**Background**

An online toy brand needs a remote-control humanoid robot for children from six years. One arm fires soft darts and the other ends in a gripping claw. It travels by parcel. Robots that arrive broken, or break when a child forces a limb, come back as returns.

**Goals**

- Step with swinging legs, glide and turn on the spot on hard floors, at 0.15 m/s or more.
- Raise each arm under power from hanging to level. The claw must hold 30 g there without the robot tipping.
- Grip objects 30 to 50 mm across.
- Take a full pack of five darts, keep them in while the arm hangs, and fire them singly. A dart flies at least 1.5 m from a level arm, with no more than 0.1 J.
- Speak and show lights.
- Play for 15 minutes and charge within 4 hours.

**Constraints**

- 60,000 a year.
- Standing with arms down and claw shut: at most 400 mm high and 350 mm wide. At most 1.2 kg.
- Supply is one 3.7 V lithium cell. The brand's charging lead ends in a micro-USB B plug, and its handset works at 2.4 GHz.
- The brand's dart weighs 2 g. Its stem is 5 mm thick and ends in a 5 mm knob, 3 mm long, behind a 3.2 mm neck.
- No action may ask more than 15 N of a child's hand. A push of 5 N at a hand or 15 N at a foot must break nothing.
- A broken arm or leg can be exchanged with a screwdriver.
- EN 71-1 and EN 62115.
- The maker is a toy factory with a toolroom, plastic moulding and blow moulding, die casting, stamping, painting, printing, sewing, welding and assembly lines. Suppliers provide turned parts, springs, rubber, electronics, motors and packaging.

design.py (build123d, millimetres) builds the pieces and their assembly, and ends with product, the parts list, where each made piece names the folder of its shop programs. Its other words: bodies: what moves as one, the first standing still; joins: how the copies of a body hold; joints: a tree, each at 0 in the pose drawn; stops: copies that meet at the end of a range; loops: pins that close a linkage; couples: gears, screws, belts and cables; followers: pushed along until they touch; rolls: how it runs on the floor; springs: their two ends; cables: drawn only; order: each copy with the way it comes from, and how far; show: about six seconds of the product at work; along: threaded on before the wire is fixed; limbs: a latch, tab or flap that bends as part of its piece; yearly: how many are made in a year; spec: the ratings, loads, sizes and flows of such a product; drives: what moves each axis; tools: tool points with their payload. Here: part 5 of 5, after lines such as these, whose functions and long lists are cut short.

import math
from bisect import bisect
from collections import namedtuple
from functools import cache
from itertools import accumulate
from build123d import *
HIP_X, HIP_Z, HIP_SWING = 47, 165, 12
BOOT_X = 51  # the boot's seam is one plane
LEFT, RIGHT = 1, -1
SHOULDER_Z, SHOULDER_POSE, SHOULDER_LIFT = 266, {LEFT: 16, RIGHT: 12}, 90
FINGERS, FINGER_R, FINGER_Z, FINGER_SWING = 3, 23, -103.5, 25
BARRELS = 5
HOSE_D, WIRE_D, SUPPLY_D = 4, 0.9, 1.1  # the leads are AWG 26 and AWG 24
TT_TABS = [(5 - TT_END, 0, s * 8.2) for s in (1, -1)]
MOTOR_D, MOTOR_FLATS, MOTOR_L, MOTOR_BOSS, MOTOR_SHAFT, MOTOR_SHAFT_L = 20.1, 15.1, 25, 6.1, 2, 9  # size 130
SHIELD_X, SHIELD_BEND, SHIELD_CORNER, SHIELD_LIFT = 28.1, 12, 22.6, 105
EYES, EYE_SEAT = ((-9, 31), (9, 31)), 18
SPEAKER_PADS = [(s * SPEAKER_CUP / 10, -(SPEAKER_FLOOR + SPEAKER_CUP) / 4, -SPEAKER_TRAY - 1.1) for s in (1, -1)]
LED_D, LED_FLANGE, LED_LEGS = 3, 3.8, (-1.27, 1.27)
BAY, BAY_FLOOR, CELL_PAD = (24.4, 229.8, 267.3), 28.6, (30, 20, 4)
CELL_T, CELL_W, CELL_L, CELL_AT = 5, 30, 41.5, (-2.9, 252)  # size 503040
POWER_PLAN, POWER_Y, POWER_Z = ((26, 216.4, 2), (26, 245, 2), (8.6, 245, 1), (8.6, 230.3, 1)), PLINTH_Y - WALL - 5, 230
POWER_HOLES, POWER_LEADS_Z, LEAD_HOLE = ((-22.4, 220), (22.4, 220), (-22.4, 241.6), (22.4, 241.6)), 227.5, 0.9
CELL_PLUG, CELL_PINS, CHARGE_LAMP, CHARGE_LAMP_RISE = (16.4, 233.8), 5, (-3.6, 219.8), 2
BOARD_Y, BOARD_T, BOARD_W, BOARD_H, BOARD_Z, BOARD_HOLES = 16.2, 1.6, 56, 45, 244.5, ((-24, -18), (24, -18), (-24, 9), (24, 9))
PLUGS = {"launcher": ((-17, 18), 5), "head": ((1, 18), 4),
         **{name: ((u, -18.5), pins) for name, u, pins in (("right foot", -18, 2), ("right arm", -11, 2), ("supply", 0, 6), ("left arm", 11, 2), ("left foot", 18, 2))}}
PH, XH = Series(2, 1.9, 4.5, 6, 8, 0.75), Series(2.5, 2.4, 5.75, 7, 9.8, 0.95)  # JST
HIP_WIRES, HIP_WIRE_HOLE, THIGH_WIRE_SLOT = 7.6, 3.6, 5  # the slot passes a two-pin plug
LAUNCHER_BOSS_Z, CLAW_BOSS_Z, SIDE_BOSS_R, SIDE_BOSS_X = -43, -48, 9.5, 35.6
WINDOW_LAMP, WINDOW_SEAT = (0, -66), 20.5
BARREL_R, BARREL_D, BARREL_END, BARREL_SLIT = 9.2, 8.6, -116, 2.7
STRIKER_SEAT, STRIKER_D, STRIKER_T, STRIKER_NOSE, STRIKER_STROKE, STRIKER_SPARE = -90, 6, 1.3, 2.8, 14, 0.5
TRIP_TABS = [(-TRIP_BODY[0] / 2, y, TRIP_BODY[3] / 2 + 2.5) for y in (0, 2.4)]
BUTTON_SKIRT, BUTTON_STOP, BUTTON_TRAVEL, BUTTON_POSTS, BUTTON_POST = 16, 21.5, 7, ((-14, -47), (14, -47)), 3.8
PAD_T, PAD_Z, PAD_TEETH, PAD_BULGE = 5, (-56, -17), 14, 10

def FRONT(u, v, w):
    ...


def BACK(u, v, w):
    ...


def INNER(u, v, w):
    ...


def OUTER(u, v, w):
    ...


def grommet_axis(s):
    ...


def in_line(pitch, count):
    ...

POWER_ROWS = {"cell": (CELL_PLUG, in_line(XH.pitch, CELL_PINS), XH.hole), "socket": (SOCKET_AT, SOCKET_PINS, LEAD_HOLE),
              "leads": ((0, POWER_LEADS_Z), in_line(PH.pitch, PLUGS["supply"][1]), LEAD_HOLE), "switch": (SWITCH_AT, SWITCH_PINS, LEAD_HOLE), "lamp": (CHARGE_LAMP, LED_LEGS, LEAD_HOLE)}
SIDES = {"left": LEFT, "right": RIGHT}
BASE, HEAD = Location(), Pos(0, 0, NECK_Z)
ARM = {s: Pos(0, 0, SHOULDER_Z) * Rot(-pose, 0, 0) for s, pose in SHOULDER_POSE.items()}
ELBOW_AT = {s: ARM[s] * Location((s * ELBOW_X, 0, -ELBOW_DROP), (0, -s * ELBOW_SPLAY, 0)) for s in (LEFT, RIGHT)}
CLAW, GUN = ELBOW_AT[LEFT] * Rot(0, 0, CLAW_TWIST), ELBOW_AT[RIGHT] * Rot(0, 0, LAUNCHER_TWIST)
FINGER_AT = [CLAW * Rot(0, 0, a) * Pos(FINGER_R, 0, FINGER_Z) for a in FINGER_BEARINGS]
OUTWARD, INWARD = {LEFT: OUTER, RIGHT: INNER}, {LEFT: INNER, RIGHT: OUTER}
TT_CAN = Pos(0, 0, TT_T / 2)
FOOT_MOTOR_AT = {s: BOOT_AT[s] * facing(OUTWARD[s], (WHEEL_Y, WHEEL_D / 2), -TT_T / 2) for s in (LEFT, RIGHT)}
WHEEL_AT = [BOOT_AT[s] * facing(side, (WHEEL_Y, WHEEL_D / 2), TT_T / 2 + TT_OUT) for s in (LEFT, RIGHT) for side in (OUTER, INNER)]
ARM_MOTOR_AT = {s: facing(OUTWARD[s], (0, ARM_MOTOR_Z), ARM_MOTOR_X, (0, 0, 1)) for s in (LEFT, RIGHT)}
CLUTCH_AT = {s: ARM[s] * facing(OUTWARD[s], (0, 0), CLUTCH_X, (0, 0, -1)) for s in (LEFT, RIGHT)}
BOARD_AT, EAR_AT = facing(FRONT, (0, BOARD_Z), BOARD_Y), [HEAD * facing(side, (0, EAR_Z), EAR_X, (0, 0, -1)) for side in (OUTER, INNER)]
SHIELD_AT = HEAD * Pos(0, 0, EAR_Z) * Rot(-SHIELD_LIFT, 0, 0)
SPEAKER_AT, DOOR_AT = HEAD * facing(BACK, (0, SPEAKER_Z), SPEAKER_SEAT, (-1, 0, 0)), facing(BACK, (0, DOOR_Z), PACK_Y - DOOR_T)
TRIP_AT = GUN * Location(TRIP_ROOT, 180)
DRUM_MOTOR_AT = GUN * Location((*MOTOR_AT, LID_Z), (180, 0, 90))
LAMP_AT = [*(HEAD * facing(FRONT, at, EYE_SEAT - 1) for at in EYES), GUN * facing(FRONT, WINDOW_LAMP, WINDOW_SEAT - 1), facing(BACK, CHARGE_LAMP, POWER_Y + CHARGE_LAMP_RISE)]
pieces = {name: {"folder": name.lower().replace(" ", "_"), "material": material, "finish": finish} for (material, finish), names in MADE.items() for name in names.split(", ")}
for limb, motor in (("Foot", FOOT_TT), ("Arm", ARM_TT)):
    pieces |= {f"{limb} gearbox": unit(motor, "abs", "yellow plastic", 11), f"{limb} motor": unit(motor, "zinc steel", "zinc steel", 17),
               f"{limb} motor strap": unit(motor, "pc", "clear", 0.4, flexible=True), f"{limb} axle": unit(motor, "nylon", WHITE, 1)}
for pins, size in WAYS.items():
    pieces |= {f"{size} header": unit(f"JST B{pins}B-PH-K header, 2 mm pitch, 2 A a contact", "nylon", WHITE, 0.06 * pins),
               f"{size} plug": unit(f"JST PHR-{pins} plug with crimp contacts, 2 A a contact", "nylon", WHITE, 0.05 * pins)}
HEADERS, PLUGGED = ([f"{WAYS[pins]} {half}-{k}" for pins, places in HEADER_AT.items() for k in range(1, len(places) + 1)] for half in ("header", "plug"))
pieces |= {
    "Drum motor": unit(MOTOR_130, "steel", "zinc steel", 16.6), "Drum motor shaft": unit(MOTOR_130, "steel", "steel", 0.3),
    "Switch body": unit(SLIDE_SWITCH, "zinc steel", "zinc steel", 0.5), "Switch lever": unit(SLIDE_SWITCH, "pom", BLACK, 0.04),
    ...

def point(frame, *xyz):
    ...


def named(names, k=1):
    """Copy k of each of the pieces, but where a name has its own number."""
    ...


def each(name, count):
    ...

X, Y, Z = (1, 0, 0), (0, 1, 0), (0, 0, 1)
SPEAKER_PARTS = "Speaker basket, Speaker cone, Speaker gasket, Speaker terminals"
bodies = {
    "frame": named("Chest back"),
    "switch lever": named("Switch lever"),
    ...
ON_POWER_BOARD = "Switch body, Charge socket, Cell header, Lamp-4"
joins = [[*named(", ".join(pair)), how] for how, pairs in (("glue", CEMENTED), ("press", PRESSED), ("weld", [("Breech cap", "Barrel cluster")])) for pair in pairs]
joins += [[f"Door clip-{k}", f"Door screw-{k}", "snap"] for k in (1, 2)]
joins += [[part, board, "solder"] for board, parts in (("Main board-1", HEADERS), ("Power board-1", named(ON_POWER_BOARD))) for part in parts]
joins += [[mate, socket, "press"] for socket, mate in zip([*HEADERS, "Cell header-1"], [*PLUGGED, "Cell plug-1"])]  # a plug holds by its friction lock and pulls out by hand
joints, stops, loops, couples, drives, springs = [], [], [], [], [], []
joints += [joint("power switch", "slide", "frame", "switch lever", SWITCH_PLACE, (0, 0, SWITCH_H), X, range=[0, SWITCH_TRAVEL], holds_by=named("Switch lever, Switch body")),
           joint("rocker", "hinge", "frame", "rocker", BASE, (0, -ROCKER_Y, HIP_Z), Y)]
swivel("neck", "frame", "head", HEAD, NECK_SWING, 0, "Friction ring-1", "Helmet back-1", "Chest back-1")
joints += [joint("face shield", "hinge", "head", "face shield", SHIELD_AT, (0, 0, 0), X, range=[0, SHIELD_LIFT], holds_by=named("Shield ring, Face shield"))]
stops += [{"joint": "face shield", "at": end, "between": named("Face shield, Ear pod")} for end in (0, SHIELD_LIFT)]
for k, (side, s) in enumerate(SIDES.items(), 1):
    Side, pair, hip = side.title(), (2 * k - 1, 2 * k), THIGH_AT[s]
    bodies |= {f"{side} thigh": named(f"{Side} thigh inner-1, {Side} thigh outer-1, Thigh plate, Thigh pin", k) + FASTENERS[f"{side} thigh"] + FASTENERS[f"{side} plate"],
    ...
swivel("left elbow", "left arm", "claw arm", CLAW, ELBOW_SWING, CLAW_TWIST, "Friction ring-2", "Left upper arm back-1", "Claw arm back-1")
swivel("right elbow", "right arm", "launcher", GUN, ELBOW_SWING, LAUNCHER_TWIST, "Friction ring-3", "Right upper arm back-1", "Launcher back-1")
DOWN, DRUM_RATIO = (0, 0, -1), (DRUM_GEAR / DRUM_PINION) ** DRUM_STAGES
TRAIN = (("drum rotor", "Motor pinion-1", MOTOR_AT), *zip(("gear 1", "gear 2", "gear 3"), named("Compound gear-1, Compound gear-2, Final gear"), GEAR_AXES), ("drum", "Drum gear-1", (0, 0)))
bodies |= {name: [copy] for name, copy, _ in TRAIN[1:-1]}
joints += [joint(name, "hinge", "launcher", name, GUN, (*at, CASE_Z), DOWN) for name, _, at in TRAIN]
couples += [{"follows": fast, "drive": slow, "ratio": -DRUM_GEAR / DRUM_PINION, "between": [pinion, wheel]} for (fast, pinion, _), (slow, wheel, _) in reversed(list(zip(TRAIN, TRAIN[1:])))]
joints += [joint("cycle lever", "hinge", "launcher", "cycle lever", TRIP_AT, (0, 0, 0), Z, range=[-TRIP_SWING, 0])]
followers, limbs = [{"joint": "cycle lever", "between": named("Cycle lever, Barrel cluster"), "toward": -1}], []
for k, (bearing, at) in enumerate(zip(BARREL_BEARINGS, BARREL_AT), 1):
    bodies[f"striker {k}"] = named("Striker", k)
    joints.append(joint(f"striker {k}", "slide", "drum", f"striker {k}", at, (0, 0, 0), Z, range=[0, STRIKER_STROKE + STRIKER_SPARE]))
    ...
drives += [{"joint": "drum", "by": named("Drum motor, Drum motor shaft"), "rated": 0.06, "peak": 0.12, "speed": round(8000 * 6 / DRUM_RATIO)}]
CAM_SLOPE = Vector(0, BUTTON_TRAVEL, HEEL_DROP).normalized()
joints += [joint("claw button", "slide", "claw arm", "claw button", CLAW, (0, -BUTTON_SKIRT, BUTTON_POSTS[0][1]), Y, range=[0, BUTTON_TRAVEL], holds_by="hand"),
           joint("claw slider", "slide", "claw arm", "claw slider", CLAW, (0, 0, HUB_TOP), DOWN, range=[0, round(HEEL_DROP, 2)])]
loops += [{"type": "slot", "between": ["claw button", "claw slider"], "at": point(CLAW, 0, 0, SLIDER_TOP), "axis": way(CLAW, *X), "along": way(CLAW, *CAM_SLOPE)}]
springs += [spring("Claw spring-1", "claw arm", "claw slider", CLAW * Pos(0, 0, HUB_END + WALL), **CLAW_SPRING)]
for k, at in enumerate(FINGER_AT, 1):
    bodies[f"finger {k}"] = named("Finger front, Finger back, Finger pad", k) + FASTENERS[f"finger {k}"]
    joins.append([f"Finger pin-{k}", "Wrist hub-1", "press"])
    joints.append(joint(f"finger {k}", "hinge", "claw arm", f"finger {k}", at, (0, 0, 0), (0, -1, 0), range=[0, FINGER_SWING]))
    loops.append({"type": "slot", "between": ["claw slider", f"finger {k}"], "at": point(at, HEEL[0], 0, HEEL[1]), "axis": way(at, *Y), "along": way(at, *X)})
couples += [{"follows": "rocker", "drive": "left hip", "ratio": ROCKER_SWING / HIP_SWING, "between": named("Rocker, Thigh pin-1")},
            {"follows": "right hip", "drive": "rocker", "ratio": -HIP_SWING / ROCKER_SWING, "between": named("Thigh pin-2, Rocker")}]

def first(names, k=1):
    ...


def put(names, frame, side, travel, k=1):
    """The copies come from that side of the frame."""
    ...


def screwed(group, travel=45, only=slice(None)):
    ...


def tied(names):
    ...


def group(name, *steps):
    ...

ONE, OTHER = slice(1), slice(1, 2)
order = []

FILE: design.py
for k, (side, s) in enumerate(SIDES.items(), 1):
    Side, out, inward, wheels, clutch = side.title(), OUTWARD[s], INWARD[s], (2 * k - 1, 2 * k), CLUTCH_AT[s]
    order += [group(f"wheel {n}", first("Wheel", n), put("Tyre", WHEEL_AT[n - 1], Z, 12, n)) for n in wheels]
    order += [group(f"{side} foot drive", first("Foot gearbox, Foot motor, Foot motor strap, Foot axle", k), *(put(f"@wheel {n}", WHEEL_AT[n - 1], Z, 15) for n in wheels),
                    screwed(f"{side} wheels", 15, ONE), screwed(f"{side} wheels", 15, OTHER)),
              # The thigh shuts round the foot motor's leads, whose plug hangs out of the slot over the hip
              group(f"{side} leg", first(f"{Side} thigh inner"), put("Thigh pin", BASE, out, 30, k), put("Leg link", BASE, out, 25, k), put(f"{Side} thigh outer", BASE, out, 30), screwed(f"{side} thigh"),
                    put("Link pin", BASE, out, 60, k), put(f"{Side} boot outer", BASE, out, 50), put(f"@{side} foot drive", BASE, inward, 50),
                    put(f"Roller-{wheels[0]}, Roller-{wheels[1]}", BASE, inward, 30), put(f"{Side} boot inner", BASE, inward, 50), screwed(f"{side} boot", 60)),
              group(f"{side} clutch", first("Shoulder shaft", k), put("Shoulder gear", clutch, DOWN, 20, k), put("Clutch spring", clutch, DOWN, 20, k), put("Washer", clutch, DOWN, 10, k),
                    screwed(f"{side} shaft", 20, ONE), put(f"Washer-{k + 2}", clutch, Z, 10), screwed(f"{side} shaft", 20, OTHER)),
              group(f"{side} upper arm", first(f"{Side} upper arm front"), put(f"{Side} upper arm back", ELBOW_AT[s], BACK, 25), screwed(f"{side} upper arm"),
                    put(f"Friction ring-{k + 1}", ELBOW_AT[s], DOWN, 15))]
order += [group(f"finger {k}", first("Finger front", k), put("Finger pad", at, BACK, 15, k), put("Finger back", at, BACK, 15, k), screwed(f"finger {k}", 20)) for k, at in enumerate(FINGER_AT, 1)]
order += [
    group("hand", first("Wrist hub"), put("Claw spring", CLAW, Z, 30), put("Claw slider", CLAW, Z, 30),
          *(step for k, at in enumerate(FINGER_AT, 1) for step in (put(f"@finger {k}", at, X, 40), put("Finger pin", at, FRONT, 25, k))),
          put("Claw button", CLAW, CAM_SLOPE * -1, 30)),
    group("drum", first("Barrel cluster"), put(each("Striker", BARRELS), GUN, Z, 40), put(each("Striker spring", BARRELS), GUN, Z, 30), put("Breech cap", GUN, Z, 12),
          put("Ramp wheel", GUN, DOWN, 40), screwed("drum", 25)),
    group("gearbox", first("Gear lid"), put("Gear pin-1, Gear pin-2", GUN, DOWN, 25), put("Drum motor, Drum motor shaft", GUN, Z, 25), put("Motor pinion", GUN, DOWN, 20),
          *(put(copy, GUN, DOWN, 25) for _, copy, _ in TRAIN[1:]), put("Gear case", GUN, DOWN, 55), screwed("gear case", 35),
          put("@drum", GUN, DOWN, 30), put("Muzzle", GUN, DOWN, 35)),  # from here on it is carried by the muzzle
    group("window", first("Launcher window"), put("Lamp-3", GUN, BACK, 15)),
    group("launcher front", first("Launcher front"), put("@window", GUN, BACK, 40), put("Cycle switch, Cycle terminals, Cycle lever", GUN, BACK, 30)),
    group("claw back", first("Claw arm back"), put("@hand", CLAW, FRONT, 60)),
    group("launcher back", first("Launcher back"), put("@gearbox", GUN, FRONT, 60)),
    # Each arm is finished on the bench with its hose; the launcher's leads are soldered before its shells shut
    *(group(f"{side} arm", first(f"{side.title()} armour back"), put(f"@{side} upper arm", ARM[s], FRONT, 45), put(f"@{side} clutch", ARM[s], FRONT, 40),
            put(f"{side.title()} armour front", ARM[s], FRONT, 45), screwed(f"{side} armour"), put("Shoulder cap", ARM[s], Z, 45, k),
            put(f"@{forearm} back", frame, BACK, 50), tied(f"Hose tie-{k + 2}"), put(front, frame, FRONT, 45), screwed(forearm))
      for k, ((side, s), forearm, front, frame) in enumerate(zip(SIDES.items(), ("claw", "launcher"), ("Claw arm front", "@launcher front"), (CLAW, GUN)), 1)),
    group("power board", first("Power board"), put(ON_POWER_BOARD + ", Switch lever", BASE, BACK, 10)),
    group("board", first("Main board"), put(", ".join(HEADERS), BASE, FRONT, 10)),
    group("door", first("Battery door"), put("Cell pad", BASE, FRONT, 10), put(each("Door screw", 2), BASE, BACK, 15), put(each("Door clip", 2), BASE, DOWN, 8)),
    group("visor", first("Visor"), put("Lamp-1, Lamp-2", HEAD, BACK, 30)),
    group("helmet back", first("Helmet back"), put(SPEAKER_PARTS, HEAD, FRONT, 35)),
    *(group(f"ear {k}", first("Ear pod", k), put("Ear cap", at, Z, 12, k), put("Shield ring", at, DOWN, 12, k)) for k, at in enumerate(EAR_AT, 1)),
    group("head", first("Helmet front"), put("@visor", HEAD, BACK, 40), put("@helmet back", HEAD, BACK, 30), screwed("head"), put("Friction ring-1", HEAD, DOWN, 15),
          put("Face shield", SHIELD_AT, FRONT, 50), *(put(f"@ear {k}", at, Z, 12) for k, at in enumerate(EAR_AT, 1))),
    group("chest front", first("Chest front"), put("Lens", BASE, BACK, 50), put("Yoke", BASE, FRONT, 40)),
    group("rocker", first("Rocker"), put("Centring spring-1, Centring spring-2", BASE, Z, 10)),
    # The legs go onto the open pelvis, where rocker and shafts are in sight, the leads are laid in, and the hip shaft is held while its screws are driven
    group("lower body", first("Pelvis front"), put("@rocker", BASE, BACK, 25), put("Washer-5", BASE, BACK, 20), screwed("rocker", 30), put("Waist front", BASE, BACK, 35),
          put("Hip shaft", BASE, BACK, 35), put("@left leg", BASE, OUTER, 40), put("Link shaft", BASE, INNER, 125), put("@right leg", BASE, INNER, 40),
          *(put(name, BASE, OUTWARD[s], 15, k) for k, s in enumerate(SIDES.values(), 1) for name in (f"Washer-{k + 5}", "Hip screw")),
          *(step for k, (side, s) in enumerate(SIDES.items(), 1) for step in (put("Thigh plate", BASE, OUTWARD[s], 15, k), screwed(f"{side} plate", 15)))),
    first("Chest back"), put(each("Door insert", 2), BASE, BACK, 12), put("Waist back", BASE, FRONT, 40), put("@power board", BASE, FRONT, 45), screwed("power board"),
    *(step for k, side in enumerate(SIDES, 1) for step in (put("Arm gearbox, Arm motor, Arm motor strap, Arm axle", BASE, FRONT, 30, k), put(f"@{side} arm", BASE, FRONT, 90))),
    put("Motor cover", BASE, FRONT, 30), screwed("cover"),
    *({"put": named("Shoulder pinion", k), "path": [[s * 7, 0, 0], [0, -40, 0]]} for k, s in enumerate(SIDES.values(), 1)),
    put("@board", BASE, FRONT, 20), screwed("board", 20), tied("Hose tie-1, Hose tie-2"), put("@lower body", BASE, FRONT, 70), put("@head", BASE, FRONT, 70), put(", ".join(PLUGGED), BASE, FRONT, 15),
    put("@chest front", BASE, FRONT, 50), screwed("chest"), put("Pelvis back", BASE, BACK, 40), screwed("pelvis"), put("Belt front", BASE, FRONT, 35), put("Belt back", BASE, BACK, 35),
    put("Cell", BASE, BACK, 20), put("Cell plug", BASE, BACK, 20), put("@door", BASE, BACK, 15),
]


def cable(route, d=WIRE_D, finish="black plastic"):
    """Through (body, point) pairs, in a smooth curve."""
    spots = [Vector(at) for _, at in route]
    steps = [(b - a).normalized() for a, b in zip(spots, spots[1:])]
    ways = [(a + b).normalized() for a, b in zip(steps[:1] + steps, steps + steps[-1:])]
    return {"d": d, "finish": finish, "through": [[name, [round(v, 2) for v in at], [round(v, 3) for v in to]] for (name, _), at, to in zip(route, spots, ways)]}


def run(name, frame, *spots):
    return [(name, point(frame, *at)) for at in spots]


def twin(route, apart, starts, ends):
    """A red and a black lead side by side, each with its own first and last stretch."""
    return [cable([*start, *((name, Vector(at) + Vector(apart) * s * 0.55) for name, at in route), *end], finish=finish)
            for s, start, end, finish in zip((-1, 1), starts, ends, ("red plastic", "black plastic"))]


def plugged(name, pair=0, bend=3 * WIRE_D):
    """Two leads leave a plug and bend over toward the board's nearer edge."""
    (u, v), pins = PLUGS[name]
    top, over = BOARD_T + PH.plugged, math.copysign(bend, v)
    return [run("frame", BOARD_AT, (u + x, v, top - 1), (u + x, v, top - 0.2), (u + x, v + over, top + bend - 0.5), (u + x, v + 2 * over, top - 0.6))
            for x in in_line(PH.pitch, pins)[2 * pair:2 * pair + 2]]


def lamp_leads(name, k, reach=3.5):
    return [run(name, LAMP_AT[k], (x, 0, -4 - reach), (x, 0, -4)) for x in LED_LEGS]


# Rails: the cell gives 3.7 V and up to 6 A. Its five leads (two for each pole, one for the thermistor) plug into the power board, whose XH header bears 2 x 3 A.
# There it passes a resetting fuse (holds 3 A, trips from 5 A) and a power transistor that the slide switch turns on. Switched off, nothing beyond that board is live.
# Six leads (three for each pole, 3 x 2 A) take this rail, VM, to J5 of the main board. The mean load is 1.8 A; with every motor stalled it is 4.1 A, or 4.7 A on a full cell.
# The USB socket (5 V, 0.26 A) charges the cell through an MCP73833, which watches the thermistor, has a timer and lights a lamp. While it is plugged in, it holds the transistor off.
# Each motor is fed through resistors that limit its current, so that no transistor (4 A) or plug (2 A) is overloaded. Mean and stalled: foot motors 0.25 and 0.56 A (bridges Q1-4, J3 and Q13-16, J7),
# shoulder motors 0.4 and 1 A (bridges Q5-8, J4 and Q9-12, J6), drum motor 0.3 and 0.65 A (switch Q17, J1 1-2). The controller times its moves; at a shoulder's stop the motor stalls until its time is up.
# A diode and a capacitor keep the motors' dips from the controller, 60 mA with the lamps, and from the 3.0 V regulator of the 2.4 GHz receiver.
# A voice chip (U7) holds 96 s of speech, music and shots and drives the loudspeaker through Q18, 0.2 A (J2 3-4).
# Controller outputs: eye lamps (J2 1-2), launcher lamp (J1 3-4), chest lamp (on the board). Input: cycle switch (J1 5), whose other tab takes ground from that lamp. J1's five leads run in the right hose.
cables = []
for side, s in SIDES.items():
    sided = lambda *spots: [(s * x, y, z) for x, y, z in spots]
    arm_tabs = sorted((point(ARM_MOTOR_AT[s] * TT_CAN, *tab) for tab in TT_TABS), key=lambda p: p[0])
    foot_tabs = sorted((point(FOOT_MOTOR_AT[s] * TT_CAN, *tab) for tab in TT_TABS), key=lambda p: p[0])
    clear = lambda tabs: zip(tabs, (-0.6, 0.6))
    cables += twin(run("frame", BASE, *sided((10.5, -19.5, 213))), X, plugged(f"{side} arm"),
                   [run("frame", BASE, ((x + s * 12) / 2, -16.5, 205), (x + off, -9, z + 1), (x + off, -3, z), (x + off, -1, z)) for (x, _, z), off in clear(arm_tabs)])
    cables += twin(run("frame", BASE, *sided((16, -20.5, 212), (11, -18.5, 199), (9.5, -9, 188), (10, 0, 180), (16, 2, 173.6), (21, 0.5, 172.6), (26, 0, HIP_Z + HIP_WIRES)))
                   + run(f"{side} thigh", BASE, *sided((33, 0, HIP_Z + HIP_WIRES), (38, 3.5, 171), (40.5, 5.8, 164), (41.5, 5.6, 152), (44, 6.3, 130), (HIP_X, 6.3, 113), (HIP_X, 6.2, 101)))
                   + run(f"{side} boot", BASE, *sided((HIP_X, 4.6, 94), (49, -3, 84), (BOOT_X, -10, 64), (BOOT_X, -19, 45))), (0.8, 0.6 * s, 0), plugged(f"{side} foot"),
                   [run(f"{side} boot", BASE, (x + off, -30, 30), (x + off, y, z + 4), (x + off, y, z + 1)) for (x, y, z), off in clear(foot_tabs)])
for k, x in enumerate(POWER_ROWS["leads"][1]):
    way_back = (x, -20.5, 215.6), (x, -4, 216.4), (x, 8, 222), (x, 16, POWER_LEADS_Z), (x, POWER_Y - BOARD_T, POWER_LEADS_Z)
    cables.append(cable(plugged("supply", k // 2, 3 * SUPPLY_D)[k % 2] + run("frame", BASE, *way_back), SUPPLY_D, "red plastic" if x > 0 else "black plastic"))
for x, finish in zip(POWER_ROWS["cell"][1], ("red", "red", "white", "black", "black")):
    (u, v), top, end = CELL_PLUG, POWER_Y + XH.plugged, (CELL_AT[0] + CELL_L / 2, BAY_FLOOR + 2, CELL_AT[1] - 4 + 0.6 * x)
    way_up = (u + x, top - 1, v), (u + x, top, v), (u + x, top + 3.3, v + 3.3), (21 + 0.5 * x, top + 1, end[2] - 4), Vector(end) + (1.5, 0, 0), end
    cables.append(cable(run("frame", BASE, *way_up), SUPPLY_D, f"{finish} plastic"))
for pair, x, spot, ends in ((0, -1.2, (-6, -2, 22), lamp_leads("head", 0)), (1, 1.2, (1, 4, 18), [run("head", SPEAKER_AT, (u, v, w - 4), (u, v, w - 0.2)) for u, v, w in SPEAKER_PADS[::-1]])):
    cables += twin(run("frame", BASE, (x, -14, 268.8), (x, -5, 269.3)) + run("head", HEAD, (x, -1, 0), (x, -1, 10), spot), X, plugged("head", pair), ends)
cables += twin(run("head", HEAD, (0, -5, EYES[0][1] + 3)), Z, [lead[::-1] for lead in lamp_leads("head", 0, 2)], lamp_leads("head", 1))

GROMMET_OUT = {s: [grommet_axis(s).position + grommet_axis(s).direction * along for along in (-7.8, 6)] for s in (LEFT, RIGHT)}
HOSE_IN = {s: [(x - SIDE_BOSS_X, 0, z) for x in (-2, 0, 8)] for s, z in ((LEFT, CLAW_BOSS_Z), (RIGHT, LAUNCHER_BOSS_Z))}
cables += [cable(run("frame", BASE, *GROMMET_OUT[RIGHT], (-59.8, 0, 187), (-77, 5, 158)) + run("launcher", BASE, (-94, 8, 132.5), (-118, 10, 119), (-138.5, 5, 129), (-151, -3, 147), (-155.5, -8, 170), (-152.5, -10, 187))
                 + run("launcher", GUN, *HOSE_IN[RIGHT]), HOSE_D, "black rubber"),
           cable(run("frame", BASE, *GROMMET_OUT[LEFT], (54, 5, 194), (64, 27, 172), (68, 31, 142)) + run("claw arm", BASE, (77, 27, 130), (86, 21, 137), (88.5, 14, 150), (82, 7, 163), (73, 0, 169), (68, -10, 174))
                 + run("claw arm", CLAW, *HOSE_IN[LEFT]), HOSE_D, "black rubber")]
inside, mouth = GROMMET_OUT[RIGHT][0], Vector(HOSE_IN[RIGHT][-1])
to_tabs = [run("launcher", GUN, (7, -17.4, -59 + y / 2)) + run("launcher", TRIP_AT, (x + 0.6, y / 2 + 2, z + 4.5), (x, y, z - 0.5)) for x, y, z in TRIP_TABS]
tails = ([run("launcher", DRUM_MOTOR_AT, (x, 8, -MOTOR_L - 3), (x, 1, -MOTOR_L - 2)) for x in (6.6, -6.6)],
         [run("launcher", GUN, (x - 6, -19.2, -44), (x - 4.5, -19.8, -54), (x, -17.6, -61), (x, -17, WINDOW_LAMP[1])) for x in LED_LEGS],
         [run("launcher", GUN, (-6.5, -16.6, -45), (-2, -17, -54.5)) + to_tabs[0]])
cables.append(cable(run("launcher", GUN, (LED_LEGS[1], -17, WINDOW_LAMP[1]), (2.8, -17.6, -61)) + to_tabs[1]))

for pair, (spot, ends) in enumerate(zip(((-12, -5, -24), (-13, -10, -36), (-14, -8, -39)), tails)):
    y = 1.1 * (pair - 1)
    cables += twin(run("frame", BASE, (-25.5 + pair, -20.5 + y, 270), (-31 + y, -20 + y, 263), (-31 + y, -19, 244), (-31 + y / 2, -14 + y, 226), (-30.5, -5 + y, 220)), (0.5, 0.3, 0.8), plugged("launcher", pair),
                   [run("frame", BASE, inside + Vector(0, y, z)) for z in (-0.5, 0.5)])
    cables += twin(run("launcher", GUN, (-23.5, y, -40.5), spot), Z, [run("launcher", GUN, mouth + Vector(0, y, z)) for z in (-0.5, 0.5)], ends)

product = {
    "name": "Guardbot remote-control toy robot", "yearly": 60000, "pieces": pieces, "bodies": bodies, "joins": joins,
    "joints": joints, "stops": stops, "loops": loops, "couples": couples, "followers": followers, "limbs": limbs, "springs": springs, "drives": drives,
    "tools": [{"on": "Wrist hub-1", "at": point(CLAW, 0, 0, FINGER_Z + sum(PAD_Z) / 2), "payload_kg": 0.03},
              {"on": "Barrel cluster-1", "at": point(GUN, 0, 0, BARREL_END), "payload_kg": 0.01}],  # five darts
    "rolls": {"along": [0, -1, 0], "wheels": [[f"{side} {name}", copy] for k, side in enumerate(SIDES)
                                              for name, copy in (("wheels", f"Tyre-{2 * k + 1}"), ("toe roller", f"Roller-{2 * k + 1}"))]},
    "cables": cables, "order": order,
    "show": [{"light": True, "move": {"roll": 40, "left hip": -HIP_SWING, **{f"striker {k + 1}": STRIKER_STROKE for k in range(BARRELS)}}, "seconds": 0.6},
             {"move": {"roll": 120, "left hip": HIP_SWING, "left shoulder": 20}, "seconds": 0.9},
             {"move": {"roll": 160, "left hip": 0, "left shoulder": 0, "right shoulder": SHOULDER_LIFT - SHOULDER_POSE[RIGHT], "neck": -25, "face shield": SHIELD_LIFT}, "seconds": 1},
             *({"move": move, "seconds": 0.13, "steady": True} for k in range(BARRELS)
               for move in ({"drum": (k + 0.5) * 360 / BARRELS}, {"drum": (k + 1) * 360 / BARRELS, f"striker {(k + 3) % BARRELS + 1}": 0})),
             {"move": {"right shoulder": 0, "left shoulder": 60, "neck": 25, "claw button": BUTTON_TRAVEL, "left elbow": 40, "right elbow": 25}, "seconds": 1.1},
             {"move": {"claw button": 0}, "seconds": 0.5}, {"move": {"left shoulder": 0, "neck": 0, "face shield": 0, "left elbow": 0, "right elbow": 0}, "seconds": 0.8}],
    "spec": {"size": [None, None, 352], "grams": 950, "volts": 3.7},
}
